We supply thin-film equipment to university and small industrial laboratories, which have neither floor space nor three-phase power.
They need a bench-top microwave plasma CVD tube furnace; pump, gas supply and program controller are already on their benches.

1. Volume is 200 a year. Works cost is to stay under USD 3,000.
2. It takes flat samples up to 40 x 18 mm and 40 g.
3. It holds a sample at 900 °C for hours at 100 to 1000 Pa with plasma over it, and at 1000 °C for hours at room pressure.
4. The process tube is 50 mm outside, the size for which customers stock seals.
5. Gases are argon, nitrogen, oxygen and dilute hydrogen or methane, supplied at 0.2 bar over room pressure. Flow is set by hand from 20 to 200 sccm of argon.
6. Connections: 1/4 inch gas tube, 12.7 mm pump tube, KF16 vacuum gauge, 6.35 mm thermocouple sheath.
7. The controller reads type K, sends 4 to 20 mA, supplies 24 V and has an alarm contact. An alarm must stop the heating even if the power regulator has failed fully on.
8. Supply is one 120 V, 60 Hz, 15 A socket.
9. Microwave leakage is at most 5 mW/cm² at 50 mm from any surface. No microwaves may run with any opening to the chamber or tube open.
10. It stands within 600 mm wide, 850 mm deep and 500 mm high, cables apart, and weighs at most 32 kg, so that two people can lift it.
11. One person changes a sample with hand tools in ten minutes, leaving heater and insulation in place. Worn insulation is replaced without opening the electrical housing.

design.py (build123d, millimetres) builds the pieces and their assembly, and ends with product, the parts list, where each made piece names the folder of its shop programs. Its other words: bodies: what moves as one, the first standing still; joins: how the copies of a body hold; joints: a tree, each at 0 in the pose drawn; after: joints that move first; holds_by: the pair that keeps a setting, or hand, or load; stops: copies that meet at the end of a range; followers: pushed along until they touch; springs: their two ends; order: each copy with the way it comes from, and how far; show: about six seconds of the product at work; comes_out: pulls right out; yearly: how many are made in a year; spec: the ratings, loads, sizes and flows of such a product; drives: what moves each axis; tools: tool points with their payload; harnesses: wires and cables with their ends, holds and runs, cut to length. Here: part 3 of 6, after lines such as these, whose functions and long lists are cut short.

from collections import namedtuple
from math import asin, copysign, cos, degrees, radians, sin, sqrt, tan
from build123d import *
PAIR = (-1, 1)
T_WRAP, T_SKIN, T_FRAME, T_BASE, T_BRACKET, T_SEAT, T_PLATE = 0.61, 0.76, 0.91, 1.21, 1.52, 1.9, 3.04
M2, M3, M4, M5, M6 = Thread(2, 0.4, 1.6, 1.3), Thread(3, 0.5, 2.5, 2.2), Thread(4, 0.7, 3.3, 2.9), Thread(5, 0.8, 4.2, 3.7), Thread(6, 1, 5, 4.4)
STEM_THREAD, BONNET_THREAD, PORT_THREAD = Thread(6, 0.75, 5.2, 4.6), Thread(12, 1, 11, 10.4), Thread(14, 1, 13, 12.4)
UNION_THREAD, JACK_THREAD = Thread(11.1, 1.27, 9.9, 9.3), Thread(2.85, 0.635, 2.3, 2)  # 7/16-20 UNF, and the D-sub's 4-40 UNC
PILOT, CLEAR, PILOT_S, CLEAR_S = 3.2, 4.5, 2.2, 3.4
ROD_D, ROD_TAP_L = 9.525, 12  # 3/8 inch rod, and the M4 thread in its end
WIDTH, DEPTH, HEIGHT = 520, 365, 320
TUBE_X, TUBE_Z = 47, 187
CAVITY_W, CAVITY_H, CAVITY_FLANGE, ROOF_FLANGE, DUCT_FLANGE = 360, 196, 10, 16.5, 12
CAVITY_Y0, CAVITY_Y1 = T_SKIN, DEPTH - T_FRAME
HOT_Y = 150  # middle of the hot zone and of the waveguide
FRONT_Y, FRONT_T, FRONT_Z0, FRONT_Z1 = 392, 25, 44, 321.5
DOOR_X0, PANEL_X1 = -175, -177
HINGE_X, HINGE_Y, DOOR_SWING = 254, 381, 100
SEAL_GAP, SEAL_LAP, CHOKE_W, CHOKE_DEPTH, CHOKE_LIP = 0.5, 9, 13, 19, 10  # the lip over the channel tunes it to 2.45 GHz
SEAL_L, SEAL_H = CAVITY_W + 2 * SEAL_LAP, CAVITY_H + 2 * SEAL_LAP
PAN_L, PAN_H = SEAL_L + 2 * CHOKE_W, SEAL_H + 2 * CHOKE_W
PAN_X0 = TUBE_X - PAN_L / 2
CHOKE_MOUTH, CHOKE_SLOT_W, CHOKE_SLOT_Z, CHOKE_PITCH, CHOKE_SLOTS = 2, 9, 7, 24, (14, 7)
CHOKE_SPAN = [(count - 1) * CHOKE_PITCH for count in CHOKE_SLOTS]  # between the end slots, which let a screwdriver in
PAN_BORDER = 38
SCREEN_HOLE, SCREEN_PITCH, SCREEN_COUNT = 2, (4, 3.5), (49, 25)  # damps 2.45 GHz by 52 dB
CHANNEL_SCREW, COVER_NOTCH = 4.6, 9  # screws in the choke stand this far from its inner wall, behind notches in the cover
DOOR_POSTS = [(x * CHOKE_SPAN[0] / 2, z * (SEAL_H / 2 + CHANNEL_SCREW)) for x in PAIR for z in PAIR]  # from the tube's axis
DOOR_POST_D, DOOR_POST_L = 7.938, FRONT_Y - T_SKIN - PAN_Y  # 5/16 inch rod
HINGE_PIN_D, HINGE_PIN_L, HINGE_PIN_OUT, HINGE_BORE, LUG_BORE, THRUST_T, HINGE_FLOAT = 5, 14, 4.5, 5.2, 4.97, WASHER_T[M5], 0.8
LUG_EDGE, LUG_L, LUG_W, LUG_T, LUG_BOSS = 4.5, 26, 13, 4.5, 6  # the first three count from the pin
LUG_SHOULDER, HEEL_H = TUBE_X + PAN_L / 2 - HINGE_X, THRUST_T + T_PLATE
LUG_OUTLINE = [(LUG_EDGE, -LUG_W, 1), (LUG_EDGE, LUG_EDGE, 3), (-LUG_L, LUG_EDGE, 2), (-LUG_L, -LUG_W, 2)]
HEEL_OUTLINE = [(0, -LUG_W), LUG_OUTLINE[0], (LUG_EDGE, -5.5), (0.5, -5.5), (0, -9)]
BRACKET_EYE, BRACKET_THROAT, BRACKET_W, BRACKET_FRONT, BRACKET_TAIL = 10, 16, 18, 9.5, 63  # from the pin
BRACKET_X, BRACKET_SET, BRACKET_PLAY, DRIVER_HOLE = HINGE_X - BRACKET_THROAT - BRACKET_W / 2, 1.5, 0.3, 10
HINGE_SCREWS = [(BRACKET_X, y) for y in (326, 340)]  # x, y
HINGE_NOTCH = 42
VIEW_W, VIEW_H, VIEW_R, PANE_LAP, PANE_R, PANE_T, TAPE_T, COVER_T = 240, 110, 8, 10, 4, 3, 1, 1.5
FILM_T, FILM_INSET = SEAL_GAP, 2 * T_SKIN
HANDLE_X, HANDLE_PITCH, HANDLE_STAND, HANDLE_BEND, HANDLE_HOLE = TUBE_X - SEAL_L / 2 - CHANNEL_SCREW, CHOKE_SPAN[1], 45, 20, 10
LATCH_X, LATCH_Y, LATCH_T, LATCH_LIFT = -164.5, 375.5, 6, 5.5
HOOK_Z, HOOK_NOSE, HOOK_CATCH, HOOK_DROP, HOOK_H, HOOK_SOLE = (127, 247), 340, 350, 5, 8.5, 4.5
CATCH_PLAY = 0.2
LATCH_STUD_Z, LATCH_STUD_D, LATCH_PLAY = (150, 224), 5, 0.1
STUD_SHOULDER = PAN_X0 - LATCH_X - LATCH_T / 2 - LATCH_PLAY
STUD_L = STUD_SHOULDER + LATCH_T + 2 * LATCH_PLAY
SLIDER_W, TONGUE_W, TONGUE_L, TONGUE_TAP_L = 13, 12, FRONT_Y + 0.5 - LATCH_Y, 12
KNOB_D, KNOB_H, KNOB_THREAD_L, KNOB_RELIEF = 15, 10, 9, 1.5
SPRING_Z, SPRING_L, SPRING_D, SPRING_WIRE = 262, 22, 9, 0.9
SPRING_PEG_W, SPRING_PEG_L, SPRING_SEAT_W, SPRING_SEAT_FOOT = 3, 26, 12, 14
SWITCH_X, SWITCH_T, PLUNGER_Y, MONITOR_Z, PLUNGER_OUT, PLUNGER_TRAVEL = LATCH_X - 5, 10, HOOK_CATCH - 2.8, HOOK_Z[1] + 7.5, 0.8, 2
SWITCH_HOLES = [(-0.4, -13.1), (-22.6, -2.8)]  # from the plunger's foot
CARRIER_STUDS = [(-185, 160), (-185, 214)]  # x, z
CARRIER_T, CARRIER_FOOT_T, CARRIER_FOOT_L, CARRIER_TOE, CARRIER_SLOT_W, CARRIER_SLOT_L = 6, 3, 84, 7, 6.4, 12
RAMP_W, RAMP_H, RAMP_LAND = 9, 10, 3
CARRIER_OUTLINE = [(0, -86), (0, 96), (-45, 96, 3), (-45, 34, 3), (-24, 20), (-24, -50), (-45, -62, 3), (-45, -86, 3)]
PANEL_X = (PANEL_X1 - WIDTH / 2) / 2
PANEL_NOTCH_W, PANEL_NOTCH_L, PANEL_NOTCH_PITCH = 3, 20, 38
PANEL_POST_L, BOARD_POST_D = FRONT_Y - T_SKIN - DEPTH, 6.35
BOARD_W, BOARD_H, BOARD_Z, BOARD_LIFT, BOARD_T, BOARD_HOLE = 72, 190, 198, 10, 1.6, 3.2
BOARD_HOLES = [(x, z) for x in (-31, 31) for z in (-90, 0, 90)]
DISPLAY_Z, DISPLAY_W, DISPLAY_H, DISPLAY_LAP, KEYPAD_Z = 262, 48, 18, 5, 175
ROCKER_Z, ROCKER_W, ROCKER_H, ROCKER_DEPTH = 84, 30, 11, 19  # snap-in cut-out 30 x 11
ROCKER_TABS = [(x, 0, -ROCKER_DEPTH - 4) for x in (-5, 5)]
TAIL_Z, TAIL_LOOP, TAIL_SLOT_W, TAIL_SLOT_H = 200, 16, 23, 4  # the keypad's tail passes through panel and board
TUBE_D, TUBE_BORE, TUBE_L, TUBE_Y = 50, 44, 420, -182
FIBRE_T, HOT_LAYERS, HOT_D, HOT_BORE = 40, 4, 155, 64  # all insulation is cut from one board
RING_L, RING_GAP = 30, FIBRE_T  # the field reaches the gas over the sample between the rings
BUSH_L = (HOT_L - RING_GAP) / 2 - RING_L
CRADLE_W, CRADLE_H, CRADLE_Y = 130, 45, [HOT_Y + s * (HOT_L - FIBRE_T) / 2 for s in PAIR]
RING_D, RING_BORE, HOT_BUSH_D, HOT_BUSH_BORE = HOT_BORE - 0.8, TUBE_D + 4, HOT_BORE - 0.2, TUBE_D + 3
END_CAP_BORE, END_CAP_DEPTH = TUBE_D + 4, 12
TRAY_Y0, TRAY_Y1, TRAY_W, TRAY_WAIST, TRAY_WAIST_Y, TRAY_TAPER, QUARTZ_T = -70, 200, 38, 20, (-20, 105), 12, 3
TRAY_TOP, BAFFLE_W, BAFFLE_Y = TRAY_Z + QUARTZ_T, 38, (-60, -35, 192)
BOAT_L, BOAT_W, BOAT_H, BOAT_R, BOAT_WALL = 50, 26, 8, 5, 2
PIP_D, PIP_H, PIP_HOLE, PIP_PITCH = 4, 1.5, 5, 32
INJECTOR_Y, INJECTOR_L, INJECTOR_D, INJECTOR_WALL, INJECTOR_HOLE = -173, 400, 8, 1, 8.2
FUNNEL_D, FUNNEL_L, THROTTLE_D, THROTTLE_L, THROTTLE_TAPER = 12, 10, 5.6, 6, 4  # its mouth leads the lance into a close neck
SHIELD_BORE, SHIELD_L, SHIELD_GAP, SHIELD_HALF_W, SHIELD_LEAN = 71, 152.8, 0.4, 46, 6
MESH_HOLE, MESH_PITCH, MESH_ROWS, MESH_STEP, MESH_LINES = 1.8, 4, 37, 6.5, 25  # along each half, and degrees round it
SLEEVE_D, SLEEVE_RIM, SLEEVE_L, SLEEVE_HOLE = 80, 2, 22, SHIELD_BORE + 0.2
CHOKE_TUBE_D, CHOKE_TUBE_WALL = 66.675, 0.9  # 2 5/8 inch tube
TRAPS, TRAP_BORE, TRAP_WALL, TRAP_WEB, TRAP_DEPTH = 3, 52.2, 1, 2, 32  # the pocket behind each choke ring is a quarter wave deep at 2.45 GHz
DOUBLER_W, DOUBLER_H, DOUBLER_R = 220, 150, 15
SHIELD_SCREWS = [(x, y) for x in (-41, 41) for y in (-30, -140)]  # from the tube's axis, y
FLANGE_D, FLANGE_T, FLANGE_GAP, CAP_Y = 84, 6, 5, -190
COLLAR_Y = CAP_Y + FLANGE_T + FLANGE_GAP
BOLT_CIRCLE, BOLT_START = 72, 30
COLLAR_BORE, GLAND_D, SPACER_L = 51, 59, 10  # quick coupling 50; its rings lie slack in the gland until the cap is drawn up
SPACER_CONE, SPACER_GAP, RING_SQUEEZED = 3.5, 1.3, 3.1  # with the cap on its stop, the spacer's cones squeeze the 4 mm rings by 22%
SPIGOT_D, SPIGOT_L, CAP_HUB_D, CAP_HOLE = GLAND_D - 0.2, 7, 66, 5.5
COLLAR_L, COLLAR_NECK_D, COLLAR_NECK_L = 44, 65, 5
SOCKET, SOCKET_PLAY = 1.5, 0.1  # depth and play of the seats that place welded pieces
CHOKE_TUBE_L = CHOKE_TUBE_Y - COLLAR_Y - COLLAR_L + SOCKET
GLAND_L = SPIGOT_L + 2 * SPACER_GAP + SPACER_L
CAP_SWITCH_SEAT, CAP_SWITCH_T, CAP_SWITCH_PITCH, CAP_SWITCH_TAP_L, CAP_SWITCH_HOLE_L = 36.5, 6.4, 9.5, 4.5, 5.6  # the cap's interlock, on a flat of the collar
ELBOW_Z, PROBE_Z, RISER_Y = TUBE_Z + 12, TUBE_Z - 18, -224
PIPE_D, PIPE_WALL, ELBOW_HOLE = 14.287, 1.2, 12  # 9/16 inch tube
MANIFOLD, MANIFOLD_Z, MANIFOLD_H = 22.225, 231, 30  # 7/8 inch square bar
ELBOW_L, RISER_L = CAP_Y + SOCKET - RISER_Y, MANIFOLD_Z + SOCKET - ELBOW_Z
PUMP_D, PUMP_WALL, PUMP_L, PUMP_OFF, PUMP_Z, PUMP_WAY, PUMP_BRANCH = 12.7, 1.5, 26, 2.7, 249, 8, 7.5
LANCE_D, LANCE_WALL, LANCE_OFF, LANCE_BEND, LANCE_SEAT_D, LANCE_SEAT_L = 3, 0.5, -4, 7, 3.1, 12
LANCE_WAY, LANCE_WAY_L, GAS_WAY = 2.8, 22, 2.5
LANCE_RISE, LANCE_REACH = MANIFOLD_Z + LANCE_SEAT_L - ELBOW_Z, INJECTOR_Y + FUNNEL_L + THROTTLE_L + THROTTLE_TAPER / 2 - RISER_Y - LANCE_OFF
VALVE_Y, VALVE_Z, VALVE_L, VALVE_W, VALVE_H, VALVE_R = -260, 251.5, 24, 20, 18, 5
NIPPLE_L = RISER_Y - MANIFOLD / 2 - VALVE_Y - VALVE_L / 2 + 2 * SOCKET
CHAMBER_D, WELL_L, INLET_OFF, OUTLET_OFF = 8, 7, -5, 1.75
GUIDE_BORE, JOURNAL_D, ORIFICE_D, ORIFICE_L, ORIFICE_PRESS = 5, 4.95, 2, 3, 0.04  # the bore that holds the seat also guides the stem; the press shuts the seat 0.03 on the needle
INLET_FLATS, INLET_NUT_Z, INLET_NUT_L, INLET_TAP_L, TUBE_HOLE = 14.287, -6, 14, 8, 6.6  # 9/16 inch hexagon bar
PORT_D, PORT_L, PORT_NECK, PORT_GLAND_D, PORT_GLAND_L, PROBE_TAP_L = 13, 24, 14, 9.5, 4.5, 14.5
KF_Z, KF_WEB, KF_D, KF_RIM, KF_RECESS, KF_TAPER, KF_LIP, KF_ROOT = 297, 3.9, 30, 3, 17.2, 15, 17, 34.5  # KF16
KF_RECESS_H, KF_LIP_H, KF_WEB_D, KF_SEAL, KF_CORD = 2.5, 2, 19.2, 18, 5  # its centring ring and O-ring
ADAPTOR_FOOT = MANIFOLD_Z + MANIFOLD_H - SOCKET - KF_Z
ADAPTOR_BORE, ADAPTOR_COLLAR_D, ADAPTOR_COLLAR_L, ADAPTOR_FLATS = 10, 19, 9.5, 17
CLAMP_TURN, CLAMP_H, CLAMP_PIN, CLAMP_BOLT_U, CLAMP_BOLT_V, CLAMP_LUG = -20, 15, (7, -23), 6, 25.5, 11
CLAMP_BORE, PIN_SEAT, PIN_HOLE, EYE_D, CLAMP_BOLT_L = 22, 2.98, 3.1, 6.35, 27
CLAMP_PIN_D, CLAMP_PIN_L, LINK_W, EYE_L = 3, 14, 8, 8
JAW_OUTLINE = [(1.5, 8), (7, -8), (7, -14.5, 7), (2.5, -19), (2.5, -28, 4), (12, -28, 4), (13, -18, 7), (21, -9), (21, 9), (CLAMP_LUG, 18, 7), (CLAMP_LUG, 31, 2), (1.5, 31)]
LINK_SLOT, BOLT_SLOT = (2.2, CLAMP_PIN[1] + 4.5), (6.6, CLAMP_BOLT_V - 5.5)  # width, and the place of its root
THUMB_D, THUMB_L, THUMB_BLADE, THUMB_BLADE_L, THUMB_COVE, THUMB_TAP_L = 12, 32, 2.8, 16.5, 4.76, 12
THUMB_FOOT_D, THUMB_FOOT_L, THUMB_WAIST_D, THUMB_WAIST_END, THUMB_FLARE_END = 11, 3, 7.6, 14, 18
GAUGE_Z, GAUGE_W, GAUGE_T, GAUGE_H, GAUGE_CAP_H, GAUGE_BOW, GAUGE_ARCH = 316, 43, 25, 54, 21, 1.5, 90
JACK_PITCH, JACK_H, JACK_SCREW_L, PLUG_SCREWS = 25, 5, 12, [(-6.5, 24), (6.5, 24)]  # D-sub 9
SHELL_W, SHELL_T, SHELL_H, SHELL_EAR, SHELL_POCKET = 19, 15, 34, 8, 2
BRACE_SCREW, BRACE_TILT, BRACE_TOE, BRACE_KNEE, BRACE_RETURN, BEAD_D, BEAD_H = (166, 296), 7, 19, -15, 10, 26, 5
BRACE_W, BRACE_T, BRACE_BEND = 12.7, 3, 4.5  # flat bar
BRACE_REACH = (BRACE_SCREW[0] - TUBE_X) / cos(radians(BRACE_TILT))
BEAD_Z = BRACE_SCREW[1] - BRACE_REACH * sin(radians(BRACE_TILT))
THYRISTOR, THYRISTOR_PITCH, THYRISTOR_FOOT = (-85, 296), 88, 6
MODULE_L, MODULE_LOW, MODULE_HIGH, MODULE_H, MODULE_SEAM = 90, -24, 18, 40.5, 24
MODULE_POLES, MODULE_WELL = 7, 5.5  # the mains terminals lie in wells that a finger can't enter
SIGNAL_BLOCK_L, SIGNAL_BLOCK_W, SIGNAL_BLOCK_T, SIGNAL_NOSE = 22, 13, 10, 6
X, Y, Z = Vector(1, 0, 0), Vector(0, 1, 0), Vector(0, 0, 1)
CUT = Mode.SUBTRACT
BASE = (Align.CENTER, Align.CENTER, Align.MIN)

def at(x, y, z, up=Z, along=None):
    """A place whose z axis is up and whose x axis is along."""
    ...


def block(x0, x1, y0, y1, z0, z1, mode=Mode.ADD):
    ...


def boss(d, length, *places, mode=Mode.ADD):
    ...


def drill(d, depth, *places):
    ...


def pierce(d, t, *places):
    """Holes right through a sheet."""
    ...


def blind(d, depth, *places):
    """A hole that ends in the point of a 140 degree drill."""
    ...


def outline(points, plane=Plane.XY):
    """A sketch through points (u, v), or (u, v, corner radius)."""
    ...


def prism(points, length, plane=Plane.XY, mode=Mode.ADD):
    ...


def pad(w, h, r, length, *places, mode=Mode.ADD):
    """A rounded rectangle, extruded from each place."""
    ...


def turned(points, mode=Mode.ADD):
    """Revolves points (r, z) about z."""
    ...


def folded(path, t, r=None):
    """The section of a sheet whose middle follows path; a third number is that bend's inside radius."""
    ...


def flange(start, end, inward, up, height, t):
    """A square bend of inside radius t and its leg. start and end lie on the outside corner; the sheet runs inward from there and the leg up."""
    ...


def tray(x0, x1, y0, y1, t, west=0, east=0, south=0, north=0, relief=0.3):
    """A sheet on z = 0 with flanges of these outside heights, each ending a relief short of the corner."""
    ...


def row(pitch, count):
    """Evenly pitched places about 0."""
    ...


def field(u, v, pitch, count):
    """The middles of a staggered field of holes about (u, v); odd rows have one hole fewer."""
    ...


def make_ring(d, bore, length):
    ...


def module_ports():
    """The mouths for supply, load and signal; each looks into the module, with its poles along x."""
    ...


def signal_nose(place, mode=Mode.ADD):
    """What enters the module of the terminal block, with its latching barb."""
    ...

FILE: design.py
def make_thyristor():
    """Single-phase power controller; the origin is in its base, between the screws."""
    ports, screws = module_ports(), row(THYRISTOR_PITCH, 2)
    with BuildPart() as module:
        pad(THYRISTOR_PITCH + 12, 22, 2, THYRISTOR_FOOT, (0, 2.5))
        block(-38, 38, -8.5, 13.5, THYRISTOR_FOOT, 10)
        prism([(13.5, 8.5), (-12, 8.5), (MODULE_LOW, 20.5), (MODULE_LOW, MODULE_H), (MODULE_HIGH, MODULE_H), (MODULE_HIGH, 18.5), (13.5, 18.5)], MODULE_L, Plane.YZ.offset(-MODULE_L / 2))
        # Seam between case and lid
        with Locations((MODULE_L / 2, 0, MODULE_SEAM)):
            Box(0.8, -2 * MODULE_LOW, 0.5, mode=CUT)
        pad(14, 11, 4, 40, *[(x, 0, THYRISTOR_FOOT) for x in row(THYRISTOR_PITCH + 4, 2)], mode=CUT)
        drill(CLEAR, THYRISTOR_FOOT, *[(x, 0) for x in screws])
        drill(MODULE_WELL, 8, *[ports[name] * Pos(x, 0) for name in ("supply", "load") for x in row(MODULE_POLES, 2)])
        signal_nose(ports["signal"], CUT)
    return module.part


def make_signal_block():
    """Plug-in terminal block; the origin is in the module's face."""
    with BuildPart() as plug:
        pad(SIGNAL_BLOCK_W, SIGNAL_BLOCK_T, 1, SIGNAL_BLOCK_L, (0, 0, -SIGNAL_BLOCK_L))
        signal_nose(Pos())
    return plug.part


def make_thyristor_cover():
    """Smoked touch guard over the module's terminals."""
    with BuildPart() as cover:
        prism(folded([(MODULE_LOW - 1, 24.5), (MODULE_LOW - 1, MODULE_H + 1), (29, MODULE_H + 1), (29, 18.5)], 2, 1), 94, Plane.YZ.offset(-49))
    return cover.part



def make_door_frame():
    """Sealing plate with the viewing screen; its flanges are the choke's inner wall."""
    with BuildPart() as frame:
        tray(-SEAL_L / 2, SEAL_L / 2, -SEAL_H / 2, SEAL_H / 2, T_SKIN, *[CHOKE_DEPTH] * 4)
        pierce(SCREEN_HOLE, T_SKIN, *field(0, 0, SCREEN_PITCH, SCREEN_COUNT))
    return frame.part


def make_screen_film():
    """Covers the whole sealing plate. It shuts the screen's holes, and its rim lands on the front frame: that is the door's stop, and keeps steel off steel."""
    with BuildPart() as film:
        pad(SEAL_L - 2 * FILM_INSET, SEAL_H - 2 * FILM_INSET, 1, FILM_T)
    return film.part


def handle_legs():
    return [(HANDLE_X - TUBE_X, s * HANDLE_PITCH / 2) for s in PAIR]


def make_choke_pan():
    """Floor and outer wall of the choke, whose teeth are folded in over the channel; it carries hinges, latch and handle."""
    t, a, b = T_BRACKET, PAN_L / 2, PAN_H / 2
    height, long_lip, short_lip = CHOKE_DEPTH + t - CHOKE_MOUTH, a - CHOKE_LIP, CHOKE_PITCH + (CHOKE_SPAN[1] - CHOKE_SLOT_W) / 2
    with BuildPart() as pan:
        tray(-a, a, -b, b, t, *[height - 2 * t] * 4)
        for side in PAIR:
            flange((-long_lip, side * b, height), (long_lip, side * b, height), -Z, Y * -side, CHOKE_LIP, t)
            flange((side * a, -short_lip, height), (side * a, short_lip, height), -Z, X * -side, CHOKE_LIP, t)
        pad(PAN_L - 2 * PAN_BORDER, PAN_H - 2 * PAN_BORDER, VIEW_R, t, mode=CUT)
        with Locations((0, 0, CHOKE_SLOT_Z)):
            with GridLocations(CHOKE_PITCH, 0, CHOKE_SLOTS[0], 1):
                Box(CHOKE_SLOT_W, PAN_H + 2, CHOKE_DEPTH, align=BASE, mode=CUT)
            with GridLocations(0, CHOKE_PITCH, 1, CHOKE_SLOTS[1]):
                Box(PAN_L + 2, CHOKE_SLOT_W, CHOKE_DEPTH, align=BASE, mode=CUT)
        drill(CLEAR_S, t, *DOOR_POSTS)
        drill(CLEAR, t, *handle_legs())
    return pan.part


def make_choke_cover():
    """Closes the door's inner side round the sealing plate; it lies on the choke's outer wall."""
    x0, x1, z0, z1 = DOOR_X0 + 1 - TUBE_X, WIDTH / 2 - 3 - TUBE_X, FRONT_Z0 + 1 - TUBE_Z, FRONT_Z1 - 1 - TUBE_Z
    notch, hinge, sweep_h = HINGE_X - HINGE_NOTCH - TUBE_X, PAN_H / 2 + 3, HOOK_DROP + HOOK_H + LATCH_LIFT
    reach = 2 * CHANNEL_SCREW + COVER_NOTCH
    with BuildPart() as cover:
        prism([(x0, z0, 2), (notch, z0), (notch, -hinge, 3.5), (x1, -hinge), (x1, hinge), (notch, hinge, 3.5), (notch, z1), (x0, z1, 2)], COVER_T)
        pad(SEAL_L + 0.6, SEAL_H + 0.6, 1, COVER_T, mode=CUT)
        pad(LATCH_T + 2, sweep_h + 2, 2, COVER_T, *[(LATCH_X - TUBE_X, z - HOOK_DROP + sweep_h / 2 - TUBE_Z) for z in HOOK_Z], mode=CUT)
        # A screwdriver reaches the screws of skin and handle
        pad(COVER_NOTCH, reach, 4, COVER_T, *[(u, copysign(SEAL_H / 2, v)) for u, v in DOOR_POSTS], mode=CUT)
        pad(reach, COVER_NOTCH, 4, COVER_T, *[(-SEAL_L / 2, v) for _, v in handle_legs()], mode=CUT)
    return cover.part


def make_door_skin():
    """The origin is on the tube's axis in the outer face; z points inward."""
    with BuildPart() as skin:
        tray(DOOR_X0 - TUBE_X, WIDTH / 2 - TUBE_X, FRONT_Z0 - TUBE_Z, FRONT_Z1 - TUBE_Z, T_SKIN, *[FRONT_T] * 4)
        pad(VIEW_W, VIEW_H, VIEW_R, T_SKIN, mode=CUT)
        drill(HANDLE_HOLE, T_SKIN, *handle_legs())
        pad(LATCH_T + 1.5, TONGUE_W + LATCH_LIFT + 2, 1, T_SKIN, (LATCH_X - TUBE_X, LATCH_LIFT / 2), mode=CUT)
    return skin.part


def make_door_post():
    return make_ring(DOOR_POST_D, M3.d, DOOR_POST_L)


def make_door_window():
    with BuildPart() as pane:
        pad(VIEW_W + 2 * PANE_LAP, VIEW_H + 2 * PANE_LAP, PANE_R, PANE_T)
    return pane.part


def make_window_tape():
    with BuildPart() as tape:
        pad(VIEW_W + 2 * PANE_LAP, VIEW_H + 2 * PANE_LAP, PANE_R, TAPE_T)
        pad(VIEW_W + 2, VIEW_H + 2, VIEW_R, TAPE_T, mode=CUT)
    return tape.part


def make_door_handle():
    half, stand = HANDLE_PITCH / 2, HANDLE_STAND
    with BuildPart() as handle:
        with BuildLine(Plane.XZ):
            FilletPolyline((-half, 0), (-half, stand), (half, stand), (half, 0), radius=HANDLE_BEND)
        with BuildSketch(), Locations((-half, 0)):
            Circle(ROD_D / 2)
        sweep()
        drill(M4.d, ROD_TAP_L, (-half, 0), (half, 0))
        drill(M4.core, ROD_TAP_L + 2, (-half, 0), (half, 0))
    return handle.part


def make_hinge_bracket():
    """Goose neck; the origin is on the pin. The lug's heel meets its throat at full swing, and slots in its tail set the door's gap."""
    inner, outer = -BRACKET_THROAT, -BRACKET_THROAT - BRACKET_W
    stop = BRACKET_THROAT * tan(radians(DOOR_SWING - 90))
    with BuildPart() as bracket:
        with BuildSketch():
            add(outline([(0, 0), (BRACKET_EYE / 2, 0), (BRACKET_EYE / 2, BRACKET_FRONT, 9), (outer, BRACKET_FRONT, 12),
                         (outer, -BRACKET_TAIL, 3), (inner, -BRACKET_TAIL, 3), (inner, stop, 2)]))
            Circle(BRACKET_EYE / 2)
            Circle(HINGE_BORE / 2, mode=CUT)
            with Locations(*[(x - HINGE_X, y - HINGE_Y) for x, y in HINGE_SCREWS]):
                SlotCenterToCenter(2 * BRACKET_SET, CLEAR, rotation=90, mode=CUT)
        extrude(amount=T_PLATE)
    return bracket.part


def make_upper_lug():
    """The origin is on the pin, level with the choke's top wall. A boss stands against the choke's side, and a heel is the door's stop."""
    with BuildPart() as lug:
        prism(LUG_OUTLINE, LUG_BOSS + LUG_T, Plane.XY.offset(-LUG_BOSS))
        block(-LUG_L, LUG_SHOULDER, -LUG_W, LUG_EDGE, -LUG_BOSS, 0, CUT)
        prism(HEEL_OUTLINE, HEEL_H, Plane.XY.offset(LUG_T))
        Hole(LUG_BORE / 2)
    return lug.part


def make_lower_lug():
    with BuildPart() as lug:
        add(make_upper_lug())
        mirror(about=Plane.XY, mode=Mode.REPLACE)
    return lug.part


def make_latch_slider():
    """Bar with two hooks, a spring peg and a tongue for the knob; x is the product's y and y its z, from the knob."""
    nose, catch, top, seat = HOOK_NOSE - LATCH_Y, HOOK_CATCH - LATCH_Y, SPRING_Z - TUBE_Z, at(TONGUE_L, 0, LATCH_T / 2, -X)
    with BuildPart() as slider:
        block(-SLIDER_W / 2, SLIDER_W / 2, HOOK_Z[0] - TUBE_Z, top, 0, LATCH_T)
        block(-SPRING_PEG_W / 2, SPRING_PEG_W / 2, top, top + SPRING_PEG_L, 0, LATCH_T)
        block(0, TONGUE_L, -TONGUE_W / 2, TONGUE_W / 2, 0, LATCH_T)
        for v in (z - TUBE_Z for z in HOOK_Z):
            prism([(0, v), (0, v + HOOK_H), (nose, v + HOOK_H), (nose, v + 1), (catch - HOOK_SOLE, v - HOOK_DROP), (catch, v - HOOK_DROP), (catch, v)], LATCH_T)
        with BuildSketch(), Locations(*[(0, z - TUBE_Z - LATCH_LIFT / 2) for z in LATCH_STUD_Z]):
            SlotOverall(LATCH_STUD_D + LATCH_LIFT, LATCH_STUD_D + 0.3, rotation=90)
        extrude(amount=LATCH_T, mode=CUT)
        drill(M3.d, TONGUE_TAP_L, seat)
        drill(M3.core, TONGUE_TAP_L + 2, seat)
    return slider.part


def make_latch_stud():
    with BuildPart() as stud:
        boss(ROD_D, STUD_SHOULDER)
        boss(LATCH_STUD_D, STUD_L)
        drill(M3.d, STUD_L)
    return stud.part


def make_latch_knob():
    head, crest, root = KNOB_D / 2, M3.d / 2, M3.root / 2
    with BuildPart() as knob:
        turned([(0, -KNOB_THREAD_L), (root, -KNOB_THREAD_L), (crest, crest - root - KNOB_THREAD_L), (crest, -KNOB_RELIEF), (root, -KNOB_RELIEF), (root, 0),
                (head, 0), (head, KNOB_H, 2), (0, KNOB_H)])
    return knob.part


def make_latch_spring():
    return make_ring(SPRING_D, SPRING_D - 2 * SPRING_WIRE, SPRING_L)


def make_spring_seat():
    """Angle on the choke's wall; the origin is on that wall, level with the spring's end, and z points away from it."""
    reach, half, slot = PAN_X0 - LATCH_X, SPRING_SEAT_W / 2, SPRING_PEG_W / 2 + 0.3
    with BuildPart() as seat:
        tray(-half, half, 0, SPRING_SEAT_FOOT, T_BASE, south=reach + half)
        block(-slot, slot, 0, T_BASE, reach - LATCH_T / 2 - 0.5, reach + half, CUT)
    return seat.part


def switch_places():
    """The foot of each plunger on the carrier's face, y along the plunger: under both hooks, and behind the upper one."""
    under = [at(SWITCH_X, PLUNGER_Y, z - HOOK_DROP - PLUNGER_OUT, X) for z in HOOK_Z]
    return [*under, at(SWITCH_X, HOOK_NOSE - PLUNGER_OUT, MONITOR_Z, X, -Z)]


def make_switch_carrier():
    """Carries the ramps that the hooks climb, and the three switches. x and y are the product's y and z; the switches lie on z = 0."""
    home = at(SWITCH_X, CAVITY_Y1, TUBE_Z, X).inverse()
    catch, stud, slot = HOOK_CATCH + CATCH_PLAY - CAVITY_Y1, CARRIER_STUDS[0][0] - SWITCH_X, CARRIER_SLOT_W / 2
    with BuildPart() as carrier:
        prism(CARRIER_OUTLINE, CARRIER_T, Plane.XY.offset(-CARRIER_T))
        block(-CARRIER_FOOT_T, 0, -CARRIER_FOOT_L / 2, CARRIER_FOOT_L / 2, stud - CARRIER_TOE, -CARRIER_T)
        for v in (z - TUBE_Z - CATCH_PLAY for z in HOOK_Z):
            prism([(catch, v - RAMP_H), (0, v - RAMP_H), (0, v - HOOK_DROP - 0.5), (catch + RAMP_LAND, v), (catch, v)], RAMP_W)
        # Open slots: the carrier slides in sideways under the hooks, and is set before its nuts are tightened
        for v in (z - TUBE_Z for _, z in CARRIER_STUDS):
            block(-CARRIER_SLOT_L, 0, v - slot, v + slot, stud - slot, 0, CUT)
        drill(PILOT_S, CARRIER_T, *[home * place * Pos(u, v, -CARRIER_T) for place in switch_places() for u, v in SWITCH_HOLES])
    return carrier.part


def make_door_switch():
    """Miniature snap switch 28 x 16 x 10."""
    with BuildPart() as switch:
        pad(28, 16, 1.5, SWITCH_T, (-11.5, -8))
        with Locations((-29.5, -4, 5), (-29.5, -11, 5)):
            Box(8, 0.5, 4.8)
        drill(3.1, SWITCH_T, *SWITCH_HOLES)
        block(-1.5, 1.5, -7, 0, 2.9, 7.1, CUT)
    return switch.part


def make_switch_plunger():
    with BuildPart() as plunger:
        prism([(-1.45, -6.5), (1.45, -6.5), (1.45, PLUNGER_OUT, 0.8), (-1.45, PLUNGER_OUT, 0.8)], 4.1, Plane.XY.offset(2.95))
    return plunger.part



def make_control_panel():
    """The origin is in the outer face, over the board's middle; z points inward."""
    half = PANEL_X1 - PANEL_X
    with BuildPart() as panel:
        tray(-half, half, FRONT_Z0 - BOARD_Z, FRONT_Z1 - BOARD_Z, T_SKIN, *[FRONT_T] * 4)
        pad(DISPLAY_W, DISPLAY_H, 2, T_SKIN, (0, DISPLAY_Z - BOARD_Z), mode=CUT)
        pad(TAIL_SLOT_W, TAIL_SLOT_H, 1, T_SKIN, (0, TAIL_Z - BOARD_Z), mode=CUT)
        pad(ROCKER_W + 0.2, ROCKER_H + 0.2, 0.2, T_SKIN, (0, ROCKER_Z - BOARD_Z), mode=CUT)
        # Two notches in the top edge
        pad(PANEL_NOTCH_W, 2 * PANEL_NOTCH_L, 1, T_SKIN, *[at(x, FRONT_Z1 - BOARD_Z, FRONT_T, -Y) for x in row(PANEL_NOTCH_PITCH, 2)], mode=CUT)
    return panel.part


def make_panel_post():
    with BuildPart() as post:
        boss(ROD_D, PANEL_POST_L)
        drill(M4.d, ROD_TAP_L)
        blind(M4.core, ROD_TAP_L + 2)
    return post.part


def make_board_post():
    return make_ring(BOARD_POST_D, M3.d, BOARD_LIFT)


def make_control_board():
    with BuildPart() as board:
        pad(BOARD_W, BOARD_H, 2, BOARD_T)
        drill(BOARD_HOLE, BOARD_T, *BOARD_HOLES)
        pad(TAIL_SLOT_W, TAIL_SLOT_H, 1, BOARD_T, (0, TAIL_Z - BOARD_Z), mode=CUT)
    return board.part

def make_display():
    with BuildPart() as display:
        Box(50, 19, 8, align=BASE)
    return display.part


def make_display_window():
    with BuildPart() as window:
        pad(DISPLAY_W + 2 * DISPLAY_LAP, DISPLAY_H + 2 * DISPLAY_LAP, 2, COVER_T)
    return window.part


def make_keypad():
    with BuildPart() as keypad:
        pad(64, 110, 4, 0.8)
        pad(15, 14, 3, 1.3, *[(19 * i, 19 * j + 12) for i in (-1, 0, 1) for j in (-1.5, -0.5, 0.5, 1.5)])
        pad(24, 14, 3, 1.3, (-14.5, -40), (14.5, -40))
    return keypad.part


def make_rocker_switch():
    half = ROCKER_W / 2 - 3
    with BuildPart() as switch:
        pad(ROCKER_W, ROCKER_H, 0.5, ROCKER_DEPTH, (0, 0, -ROCKER_DEPTH))
        pad(ROCKER_W + 3, ROCKER_H + 3, 1, 2)
        prism([(-half, 2), (half, 2), (half, 7), (0, 4), (-half, 3)], ROCKER_H - 2, Plane.XZ.offset(1 - ROCKER_H / 2))
        for side in PAIR:
            prism([(side * ROCKER_W / 2, -8), (side * (ROCKER_W / 2 + 0.6), -T_SKIN), (side * ROCKER_W / 2, -T_SKIN)], 6, Plane.XZ.offset(-3))
        with Locations(*ROCKER_TABS):
            Box(0.8, 6.3, 9)
    return switch.part


# ---------------------------------------------------------------- tube and hot zone

def make_process_tube():
    """Open at z = 0, with a domed end."""
    with BuildPart() as tube:
        for d, mode in ((TUBE_D, Mode.ADD), (TUBE_BORE, CUT)):
            with BuildSketch(Plane.XZ):
                with BuildLine():
                    wall = Polyline((0, TUBE_L - (TUBE_D - d) / 2), (0, 0), (d / 2, 0), (d / 2, TUBE_L - TUBE_D / 2))
                    TangentArc(wall @ 1, wall @ 0, tangent=(0, 1))
                make_face()
            revolve(axis=Axis.Z, mode=mode)
    return tube.part


def injector_outline():
    """Points (r, z) of the outside: funnel, neck and tube."""
    neck = FUNNEL_L + THROTTLE_L
    return [(FUNNEL_D / 2, 0), (THROTTLE_D / 2, FUNNEL_L), (THROTTLE_D / 2, neck), (INJECTOR_D / 2, neck + THROTTLE_TAPER), (INJECTOR_D / 2, INJECTOR_L)]


def make_injector():
    """Leads the gas to the tube's dome, which stops the sled; its funnel lies within a finger's reach of the tube's mouth."""
    with BuildPart() as injector:
        turned([*injector_outline(), *[(r - INJECTOR_WALL, z) for r, z in injector_outline()[::-1]]])
    return injector.part


def make_susceptor():
    return make_ring(RING_D, RING_BORE, RING_L)


def make_susceptor_spacer():
    return make_ring(RING_D, RING_BORE, RING_GAP)


def make_insulation_body():
    """One of the layers that are cemented into the hot zone's jacket."""
    return make_ring(HOT_D, HOT_BORE, FIBRE_T)


def make_insulation_bush():
    return make_ring(HOT_BUSH_D, HOT_BUSH_BORE, BUSH_L)


def make_insulation_cap():
    with BuildPart() as cap:
        boss(HOT_D, FIBRE_T)
        drill(END_CAP_BORE, END_CAP_DEPTH)
    return cap.part


def make_insulation_cradle():
    """The origin is on the tube's axis."""
    with BuildPart() as cradle:
        with BuildSketch():
            with Locations((0, -CAVITY_H / 2)):
                Rectangle(CRADLE_W, CRADLE_H, align=(Align.CENTER, Align.MIN))
            Circle(HOT_D / 2, mode=CUT)
        extrude(amount=FIBRE_T)
    return cradle.part


def tray_outline():
    """Points (x, y, corner radius), from the middle of the hot zone."""
    wide, narrow, (rear, front) = TRAY_W / 2, TRAY_WAIST / 2, TRAY_WAIST_Y
    edge = [(wide, TRAY_Y0, 4), (wide, rear, 8), (narrow, rear + TRAY_TAPER, 8), (narrow, front - TRAY_TAPER, 8), (wide, front, 8), (wide, TRAY_Y1, 4)]
    return [(s * x, y - HOT_Y, r) for s in (1, -1) for x, y, r in edge[::s]]


def boat_pips():
    return [(0, y) for y in row(PIP_PITCH, 2)]


def make_sled_tray():
    """The thermocouple runs free in the space under it."""
    with BuildPart() as plate:
        prism(tray_outline(), QUARTZ_T)
        drill(PIP_HOLE, QUARTZ_T, *boat_pips())
    return plate.part


def baffle_outline():
    """Points (x, z, corner radius), from the tube's axis."""
    half, foot = BAFFLE_W / 2, TRAY_TOP - TUBE_Z
    return [(-half, foot, 1), (half, foot, 1), (half, half + 1, half - 0.5), (-half, half + 1, half - 0.5)]


def make_heat_baffle():
    """Stands on the tray, carries the injector and shades the tube's ends."""
    with BuildPart() as baffle:
        prism(baffle_outline(), QUARTZ_T)
        drill(INJECTOR_HOLE, QUARTZ_T, (0, ELBOW_Z - TUBE_Z))
    return baffle.part


def make_sample_boat():
    """Two pips keep it on the tray."""
    with BuildPart() as boat:
        pad(BOAT_W, BOAT_L, BOAT_R, BOAT_H)
        pad(BOAT_W - 2 * BOAT_WALL, BOAT_L - 2 * BOAT_WALL, BOAT_R - BOAT_WALL, BOAT_H, (0, 0, BOAT_WALL), mode=CUT)
        boss(PIP_D, PIP_H, *[(x, y, -PIP_H) for x, y in boat_pips()])
    return boat.part


# ---------------------------------------------------------------- shield and flange

def make_port_plate():
    """Doubles the bulge, which carries the gas head"""
    with BuildPart() as plate:
        pad(DOUBLER_W, DOUBLER_H, DOUBLER_R, T_BRACKET)
        drill(SLEEVE_HOLE, T_BRACKET)
    return plate.part


def make_port_sleeve():
    """Flanged sleeve through the bulge: the choke tube is welded into its inner end, and the shield clamps its wall. The origin is in the bulge's outer face"""
    r, hole, rim, seat = SHIELD_BORE / 2, (CHOKE_TUBE_D + SOCKET_PLAY) / 2, SLEEVE_D / 2, -T_SKIN - T_BRACKET
    with BuildPart() as sleeve:
        turned([(hole, seat - SLEEVE_RIM), (rim, seat - SLEEVE_RIM), (rim, seat), (r, seat), (r, SLEEVE_L - 1), (r - 1, SLEEVE_L), (hole, SLEEVE_L)])
    return sleeve.part


def make_choke_tube():
    """Welded all round at both ends, so that the port is unbroken metal from the cavity to the collar"""
    return make_ring(CHOKE_TUBE_D, CHOKE_TUBE_D - 2 * CHOKE_TUBE_WALL, CHOKE_TUBE_L)


def make_choke_ring():
    """With the choke tube round it, a shorted quarter-wave trap. The three turn back the wave that runs along the thermocouple's sheath"""
    with BuildPart() as ring:
        boss(CHOKE_TUBE_D - 2 * CHOKE_TUBE_WALL - SOCKET_PLAY, TRAP_WEB)
        boss(TRAP_BORE + 2 * TRAP_WALL, TRAP_WEB + TRAP_DEPTH)
        Hole(TRAP_BORE / 2)
    return ring.part


def make_shield_half():
    """Touch guard round the warm choke tube. The origin is on the tube's axis at the collar's flange; y runs along the tube."""
    t, r, lip = T_SKIN, SHIELD_BORE / 2, (SHIELD_GAP + T_SKIN) / 2
    apex = (r + t / 2) / sin(radians(SHIELD_LEAN))
    knee, start = (apex - lip) * tan(radians(SHIELD_LEAN)), COLLAR_Y + FLANGE_T
    with BuildPart() as shield:
        prism(folded([(-SHIELD_HALF_W, lip), (-knee, lip), (0, apex, r), (knee, lip), (SHIELD_HALF_W, lip)], t), SHIELD_L, Plane.XZ.offset(-SHIELD_L))
        drill(CLEAR_S, 5, *[(x, y - start) for x, y in SHIELD_SCREWS])
        drill(MESH_HOLE, 3, *[Rot(Y=turn) * Pos(0, SHIELD_L / 2 + y, r - 1) for turn in row(MESH_STEP, MESH_LINES) for y in row(MESH_PITCH, MESH_ROWS)])
    return shield.part


def bolt_places():
    return [(BOLT_CIRCLE / 2 * cos(radians(BOLT_START + 120 * k)), BOLT_CIRCLE / 2 * sin(radians(BOLT_START + 120 * k))) for k in range(3)]


def flange_rim():
    r = FLANGE_D / 2
    return [(r - 0.5, 0), (r, -0.5), (r, 0.5 - FLANGE_T), (r - 0.5, -FLANGE_T)]


def cap_switch_seat():
    """The flat on the collar's rim, between the switch's two screws; y looks at the cap."""
    return at(0, CAP_SWITCH_SEAT, -FLANGE_T / 2, Y, -X)


def cap_switch_screws():
    return [cap_switch_seat() * Pos(x, 0) for x in row(CAP_SWITCH_PITCH, 2)]


def make_cap_switch():
    """Sealed subminiature snap switch 20 x 10 x 6.4, drawn as the cap presses it; it opens before the cap is 1 off its stop"""
    with BuildPart() as switch:
        pad(20, 10, 0.5, CAP_SWITCH_T, (0, 2))
        pad(2.4, 3, 0.8, 3, (2.5, FLANGE_T / 2 + FLANGE_GAP - 1.5, CAP_SWITCH_T / 2 - 1.5))
        drill(2.2, CAP_SWITCH_T, *[(x, 0) for x in row(CAP_SWITCH_PITCH, 2)])
    return switch.part


def make_flange_collar():
    """Quick coupling for the 50 tube; the origin is in the face that the cap stops on."""
    body, neck, bore, gland = SHIELD_BORE / 2, COLLAR_NECK_D / 2, COLLAR_BORE / 2, GLAND_D / 2
    shoulder = -FLANGE_T - COLLAR_NECK_L
    with BuildPart() as collar:
        turned([(0, 0), *flange_rim(), (neck, -FLANGE_T), (neck, shoulder), (body, shoulder), (body, 1 - COLLAR_L), (body - 1, -COLLAR_L), (0, -COLLAR_L)])
        turned([(0, 0), (gland + 0.6, 0), (gland, -1.5), (gland, -GLAND_L), (bore, -GLAND_L), (bore, -COLLAR_L), (0, -COLLAR_L)], CUT)
        drill(CHOKE_TUBE_D + SOCKET_PLAY, SOCKET, (0, 0, -COLLAR_L))
        drill(M5.d, FLANGE_T, *[(u, v, -FLANGE_T) for u, v in bolt_places()])
        # Flat and threads for the cap switch
        block(-FLANGE_D, FLANGE_D, CAP_SWITCH_SEAT, FLANGE_D, -FLANGE_T, 0, CUT)
        drill(M2.d, CAP_SWITCH_TAP_L, *[place * Rot(X=180) for place in cap_switch_screws()])
        blind(M2.core, CAP_SWITCH_HOLE_L, *[place * Rot(X=180) for place in cap_switch_screws()])
    return collar.part


def make_seal_spacer():
    """A cone in each end presses its O-ring on the tube, and on the gland's floor or the cap's spigot"""
    with BuildPart() as spacer:
        add(make_ring(SPIGOT_D, COLLAR_BORE, SPACER_L))
        chamfer(spacer.edges().filter_by(GeomType.CIRCLE).group_by(SortBy.RADIUS)[0], SPACER_CONE)
    return spacer.part


def make_tube_cushion():
    """Keeps the quartz off the cap"""
    return make_ring(COLLAR_BORE - 0.2, TUBE_BORE - 1, TUBE_Y - CAP_Y - FLANGE_T)


def make_flange_cap():
    """The origin is in the polished face."""
    hub, spigot, bore, stop = CAP_HUB_D / 2, SPIGOT_D / 2, COLLAR_BORE / 2, -FLANGE_T - FLANGE_GAP
    end = stop - SPIGOT_L
    with BuildPart() as cap:
        turned([(0, 0), *flange_rim(), (hub, -FLANGE_T), (hub, stop), (spigot, stop), (spigot, end + 0.3), (spigot - 0.3, end), (bore, end), (bore, -FLANGE_T), (0, -FLANGE_T)])
        with Locations(*bolt_places()):
            Hole(CAP_HOLE / 2, FLANGE_T)
        for z, hole, d in ((ELBOW_Z, ELBOW_HOLE, PIPE_D), (PROBE_Z, TUBE_HOLE, PORT_D)):
            with Locations((0, z - TUBE_Z)):
                CounterBoreHole(hole / 2, (d + SOCKET_PLAY) / 2, SOCKET, FLANGE_T)
    return cap.part


def brace_line():
    """The knee, and the place where the hook begins, both in the middle of the bar."""
    r, knee, bead = (BEAD_D + BRACE_T) / 2, Vector(BRACE_KNEE, -BRACE_T / 2), Vector(-BRACE_REACH, RISER_Y)
    leg = (bead - knee).normalized().rotate(Axis.Z, degrees(asin(r / (bead - knee).length)))
    return knee, bead + Z.cross(leg) * r


def make_brace():
    """Bar with a foot on the rear wall and a hook round the gauge adaptor; the origin is under its screw."""
    t, r, (knee, hook) = BRACE_T, (BEAD_D + BRACE_T) / 2, brace_line()
    with BuildPart() as brace:
        prism(folded([(BRACE_TOE, knee.Y), (knee.X, knee.Y, BRACE_BEND), (hook.X, hook.Y)], t), BRACE_W, Plane.XY.offset(-BRACE_W / 2))
        with BuildSketch(Plane((-BRACE_REACH, RISER_Y), x_dir=hook - knee, z_dir=Z)):
            Circle(r + t / 2)
            Circle(r - t / 2, mode=CUT)
            split(bisect_by=Plane.YZ)
            with Locations((0, -r)):
                Rectangle(BRACE_RETURN, t, align=(Align.MAX, Align.CENTER))
        extrude(amount=BRACE_W / 2, both=True)
        drill(CLEAR, t, at(0, 0, 0, -Y))
    return brace.part


# ---------------------------------------------------------------- gas head

def mitred_pipe(length):
    """A pipe along z whose end at the origin is cut at 45 degrees, short on its +y side."""
    boss(PIPE_D, length + PIPE_D, (0, 0, -PIPE_D))
    drill(PIPE_D - 2 * PIPE_WALL, length + PIPE_D, (0, 0, -PIPE_D))
    prism([(-PIPE_D, -PIPE_D), (PIPE_D, -PIPE_D), (PIPE_D, PIPE_D)], 2 * PIPE_D, Plane.YZ.offset(-PIPE_D), CUT)


def make_elbow_pipe():
    with BuildPart() as pipe:
        mitred_pipe(ELBOW_L)
    return pipe.part


def make_riser_pipe():
    with BuildPart() as pipe:
        mitred_pipe(RISER_L)
    return pipe.part


def manifold_ports():
    """The mouths toward the valve and toward the pump, each looking inward."""
    return at(0, -MANIFOLD / 2, VALVE_Z - MANIFOLD_Z, Y), at(-MANIFOLD / 2, PUMP_OFF, PUMP_Z - MANIFOLD_Z, X)


def make_manifold():
    """The origin is in the underside. Gas goes to the lance by its own drillings; pump and gauge share the other."""
    gas, pump = manifold_ports()
    with BuildPart() as manifold:
        Box(MANIFOLD, MANIFOLD, MANIFOLD_H, align=BASE)
        drill(PIPE_D + SOCKET_PLAY, SOCKET, at(0, 0, 0), at(0, 0, MANIFOLD_H, -Z), gas)
        drill(PUMP_D + SOCKET_PLAY, SOCKET, pump)
        drill(PUMP_WAY, MANIFOLD_H, (0, PUMP_OFF))
        blind(PUMP_BRANCH, MANIFOLD / 2, pump)
        drill(LANCE_SEAT_D, LANCE_SEAT_L, (0, LANCE_OFF))
        blind(LANCE_WAY, LANCE_WAY_L, (0, LANCE_OFF))
        blind(GAS_WAY, MANIFOLD / 2 + LANCE_OFF, gas)
    return manifold.part


def make_gas_lance():
    """Runs inside riser and elbow, and slips into the injector's neck; the origin is where its two legs cross"""
    with BuildPart() as lance:
        with BuildLine(Plane.YZ):
            FilletPolyline((0, LANCE_RISE), (0, 0), (LANCE_REACH, 0), radius=LANCE_BEND)
        with BuildSketch(Plane.XY.offset(LANCE_RISE)):
            Circle(LANCE_D / 2)
            Circle(LANCE_D / 2 - LANCE_WALL, mode=CUT)
        sweep()
    return lance.part


def make_pump_stub():
    """Tube 12.7 for the pump's fitting"""
    return make_ring(PUMP_D, PUMP_D - 2 * PUMP_WALL, PUMP_L)


def kf_flange(neck_d):
    """Points (r, depth behind the face) of a KF16 flange, from the neck to the recess."""
    back = KF_RIM + (KF_D - neck_d) / 2 * tan(radians(KF_TAPER))
    return [(neck_d / 2, back), (KF_D / 2, KF_RIM), (KF_D / 2, 0), (KF_RECESS / 2, 0), (KF_RECESS / 2, KF_RECESS_H)]


def make_gauge_adaptor():
    """KF16 flange on a stem with a collar and a bead for the brace; the origin is in the flange's face."""
    with BuildPart() as adaptor:
        turned([(0, ADAPTOR_FOOT), (PIPE_D / 2, ADAPTOR_FOOT), *[(u, -v) for u, v in kf_flange(PIPE_D)], (0, -KF_RECESS_H)])
        with BuildSketch(Plane.XZ), Locations((0, BEAD_Z - KF_Z)):
            Circle(BEAD_D / 2)
            Rectangle(BEAD_D, BEAD_H, align=(Align.MIN, Align.CENTER), mode=Mode.INTERSECT)
        revolve(axis=Axis.Z)
        with BuildSketch(Plane.XY.offset(ADAPTOR_FOOT + SOCKET)):
            Circle(ADAPTOR_COLLAR_D / 2)
            Rectangle(ADAPTOR_FLATS, KF_D, mode=Mode.INTERSECT)
        extrude(amount=ADAPTOR_COLLAR_L)
        drill(ADAPTOR_BORE, -ADAPTOR_FOOT, (0, 0, ADAPTOR_FOOT))
    return adaptor.part


def make_centring_ring():
    """KF16 ring."""
    with BuildPart() as ring:
        Cylinder(KF_LIP / 2, KF_WEB + 2 * KF_LIP_H)
        Cylinder(KF_WEB_D / 2, KF_WEB)
        Torus((KF_SEAL + KF_CORD) / 2, KF_CORD / 2, mode=CUT)
        Hole(KF_LIP / 2 - 1)
    return ring.part


def clamp_jaw():
    """One half of a KF16 clamp, on the +x side of its axis."""
    half, bore, root, slope = CLAMP_H / 2, CLAMP_BORE / 2, KF_ROOT / 2, tan(radians(KF_TAPER))
    wide = lambda r: KF_WEB / 2 + KF_RIM + (KF_D / 2 - r) * slope
    prism(JAW_OUTLINE, CLAMP_H, Plane.XY.offset(-half))
    turned([(0, -half), (bore, -half), (bore, -wide(bore)), (root, -wide(root)), (root, wide(root)), (bore, wide(bore)), (bore, half), (0, half)], CUT)
    drill(PIN_SEAT, CLAMP_H, (*CLAMP_PIN, -half))
    for width, v in (LINK_SLOT, BOLT_SLOT):
        block(0, CLAMP_BORE, v, 2 * v, -width / 2, width / 2, CUT)


def make_clamp_jaw():
    with BuildPart() as jaw:
        clamp_jaw()
    return jaw.part


def make_bolt_jaw():
    with BuildPart() as jaw:
        clamp_jaw()
        drill(PIN_SEAT, CLAMP_H, (CLAMP_BOLT_U, CLAMP_BOLT_V, -CLAMP_H / 2))
    return jaw.part


def make_clamp_link():
    with BuildPart() as link:
        with BuildSketch():
            SlotCenterToCenter(2 * CLAMP_PIN[0], LINK_W)
            with GridLocations(2 * CLAMP_PIN[0], 0, 2, 1):
                Circle(PIN_HOLE / 2, mode=CUT)
        extrude(amount=T_SEAT)
    return link.part


def make_clamp_bolt():
    """M5 swing bolt; the origin is on its pin."""
    eye, half, shank = EYE_D / 2, EYE_L / 2, M5.d / 2
    with BuildPart() as bolt:
        turned([(0, -half), (eye - 0.5, -half), (eye, 0.5 - half), (eye, half), (shank, half + eye - shank), (shank, CLAMP_BOLT_L - 0.6), (shank - 0.6, CLAMP_BOLT_L), (0, CLAMP_BOLT_L)])
        drill(PIN_HOLE, 2 * EYE_D, at(0, -EYE_D, 0, Y))
    return bolt.part


def make_clamp_nut():
    """Thumb nut with a long barrel."""
    r, foot, waist, root = THUMB_D / 2, THUMB_FOOT_D / 2, THUMB_WAIST_D / 2, THUMB_L - THUMB_BLADE_L
    with BuildPart() as nut:
        turned([(0, 0), (foot, 0), (foot, THUMB_FOOT_L), (waist, THUMB_FOOT_L + 1), (waist, THUMB_WAIST_END), (r, THUMB_FLARE_END), (r, THUMB_L, 3), (0, THUMB_L)])
        for side in PAIR:
            cheek = side * THUMB_BLADE / 2
            prism([(cheek, root, THUMB_COVE), (cheek, THUMB_L), (side * THUMB_D, THUMB_L), (side * THUMB_D, root)], 2 * THUMB_D, Plane.YZ.offset(-THUMB_D), CUT)
        drill(M5.d, THUMB_TAP_L)
        blind(M5.core, THUMB_TAP_L + 2.5)
    return nut.part


def make_gauge():
    """Sensor tube with its KF16 flange; the origin is in the flange's face."""
    neck = GAUGE_Z - KF_Z - KF_WEB
    with BuildPart() as gauge:
        turned([(0, neck), (9, neck), *kf_flange(18), (5, KF_RECESS_H), (5, neck - 2), (0, neck - 2)])
    return gauge.part


def gauge_case(z0, z1):
    """The broad faces are bowed."""
    half, side = GAUGE_W / 2, GAUGE_T / 2 - GAUGE_BOW
    with BuildSketch(Plane.XY.offset(z0)) as section:
        with BuildLine():
            for s in PAIR:
                ThreePointArc((-half, s * side), (0, s * GAUGE_T / 2), (half, s * side))
                Line((s * half, -side), (s * half, side))
        make_face()
        fillet(section.vertices(), 1.5)
    extrude(section.sketch, z1 - z0, dir=Z)


def gauge_seam(mode):
    """The arch on which housing and cap meet."""
    boss(2 * GAUGE_ARCH, 2 * GAUGE_T, at(0, -GAUGE_T, GAUGE_H + 2 - GAUGE_ARCH, Y), mode=mode)


def make_gauge_housing():
    with BuildPart() as housing:
        gauge_case(0, GAUGE_H + 3)
        gauge_seam(Mode.INTERSECT)
    return housing.part


def make_gauge_cap():
    with BuildPart() as cap:
        gauge_case(GAUGE_H - 2, GAUGE_H + GAUGE_CAP_H)
        fillet(cap.edges().group_by(Axis.Z)[-1], 0.8)
        gauge_seam(CUT)
        # Seam
        chamfer(cap.faces().sort_by(Axis.Z)[0].edges(), 0.5)
    return cap.part


def make_gauge_socket():
    """D-sub 9 shell between its two jack posts."""
    with BuildPart() as socket:
        pad(31, 12.5, 1, 0.6)
        prism([(-8.5, -4, 2), (8.5, -4, 2), (7.2, 4, 2), (-7.2, 4, 2)], JACK_H)
        with BuildSketch(), GridLocations(JACK_PITCH, 0, 2, 1):
            RegularPolygon(2.4, 6, major_radius=False)
        extrude(amount=JACK_H)
        drill(JACK_THREAD.d, JACK_H, (-JACK_PITCH / 2, 0), (JACK_PITCH / 2, 0))
    return socket.part


def make_gauge_plug():
    """D-sub 9 hood."""
    face = SHELL_T / 2
    with BuildPart() as hood:
        pad(SHELL_W, SHELL_T, 1.5, SHELL_H)
        fillet(hood.edges().group_by(Axis.Z)[-1], 1)
        pad(JACK_PITCH + 7, 11, 3, SHELL_EAR)
        for side in PAIR:
            pad(13, 8, 0.5, 0.5, at(0, side * face, 14, Y * -side), mode=CUT)
            pad(9, 6, 2.9, SHELL_POCKET, *[at(x + 1.5 * s, side * face, z, Y * -side) for s, (x, z) in zip(PAIR, PLUG_SCREWS)], mode=CUT)
        # Seam between the two shells
        with BuildSketch(Plane.XZ) as seam, Locations((0, SHELL_EAR)):
            Rectangle(SHELL_W, SHELL_H - SHELL_EAR, align=(Align.CENTER, Align.MIN))
            Rectangle(SHELL_W - 1, SHELL_H - SHELL_EAR - 0.5, align=(Align.CENTER, Align.MIN), mode=CUT)
        extrude(seam.sketch, 0.25, both=True, mode=CUT)
        drill(2, SHELL_T, *[at(x, -face, z, Y) for x, z in PLUG_SCREWS])
        drill(JACK_THREAD.d + 0.25, SHELL_EAR, (-JACK_PITCH / 2, 0), (JACK_PITCH / 2, 0))
    return hood.part


def make_valve_body():
    """The stem lies along z, with the seat at the origin; gas enters under the seat from -x and leaves over it toward +x."""
    half = VALVE_L / 2
    with BuildPart() as body:
        Box(VALVE_L, VALVE_H, VALVE_W)
        fillet(body.edges().filter_by(Axis.X), VALVE_R)
        drill(PIPE_D + SOCKET_PLAY, SOCKET, at(-half, 0, 0, X), at(half, 0, 0, -X))
        drill(BONNET_THREAD.d + SOCKET_PLAY, SOCKET, at(0, 0, VALVE_W / 2, -Z))
        drill(GUIDE_BORE, VALVE_W, (0, 0, -ORIFICE_L))
        blind(GAS_WAY, WELL_L, at(0, 0, 0, -Z))
        blind(GAS_WAY, half, at(-half, 0, INLET_OFF, X), at(half, 0, OUTLET_OFF, -X))
    return body.part


def make_valve_seat():
    """Pressed to the floor of the body's bore, which shuts its own bore on the needle"""
    return make_ring(GUIDE_BORE + ORIFICE_PRESS, ORIFICE_D, ORIFICE_L)


def make_valve_nipple():
    return make_ring(PIPE_D, PIPE_D - 2 * PIPE_WALL, NIPPLE_L)
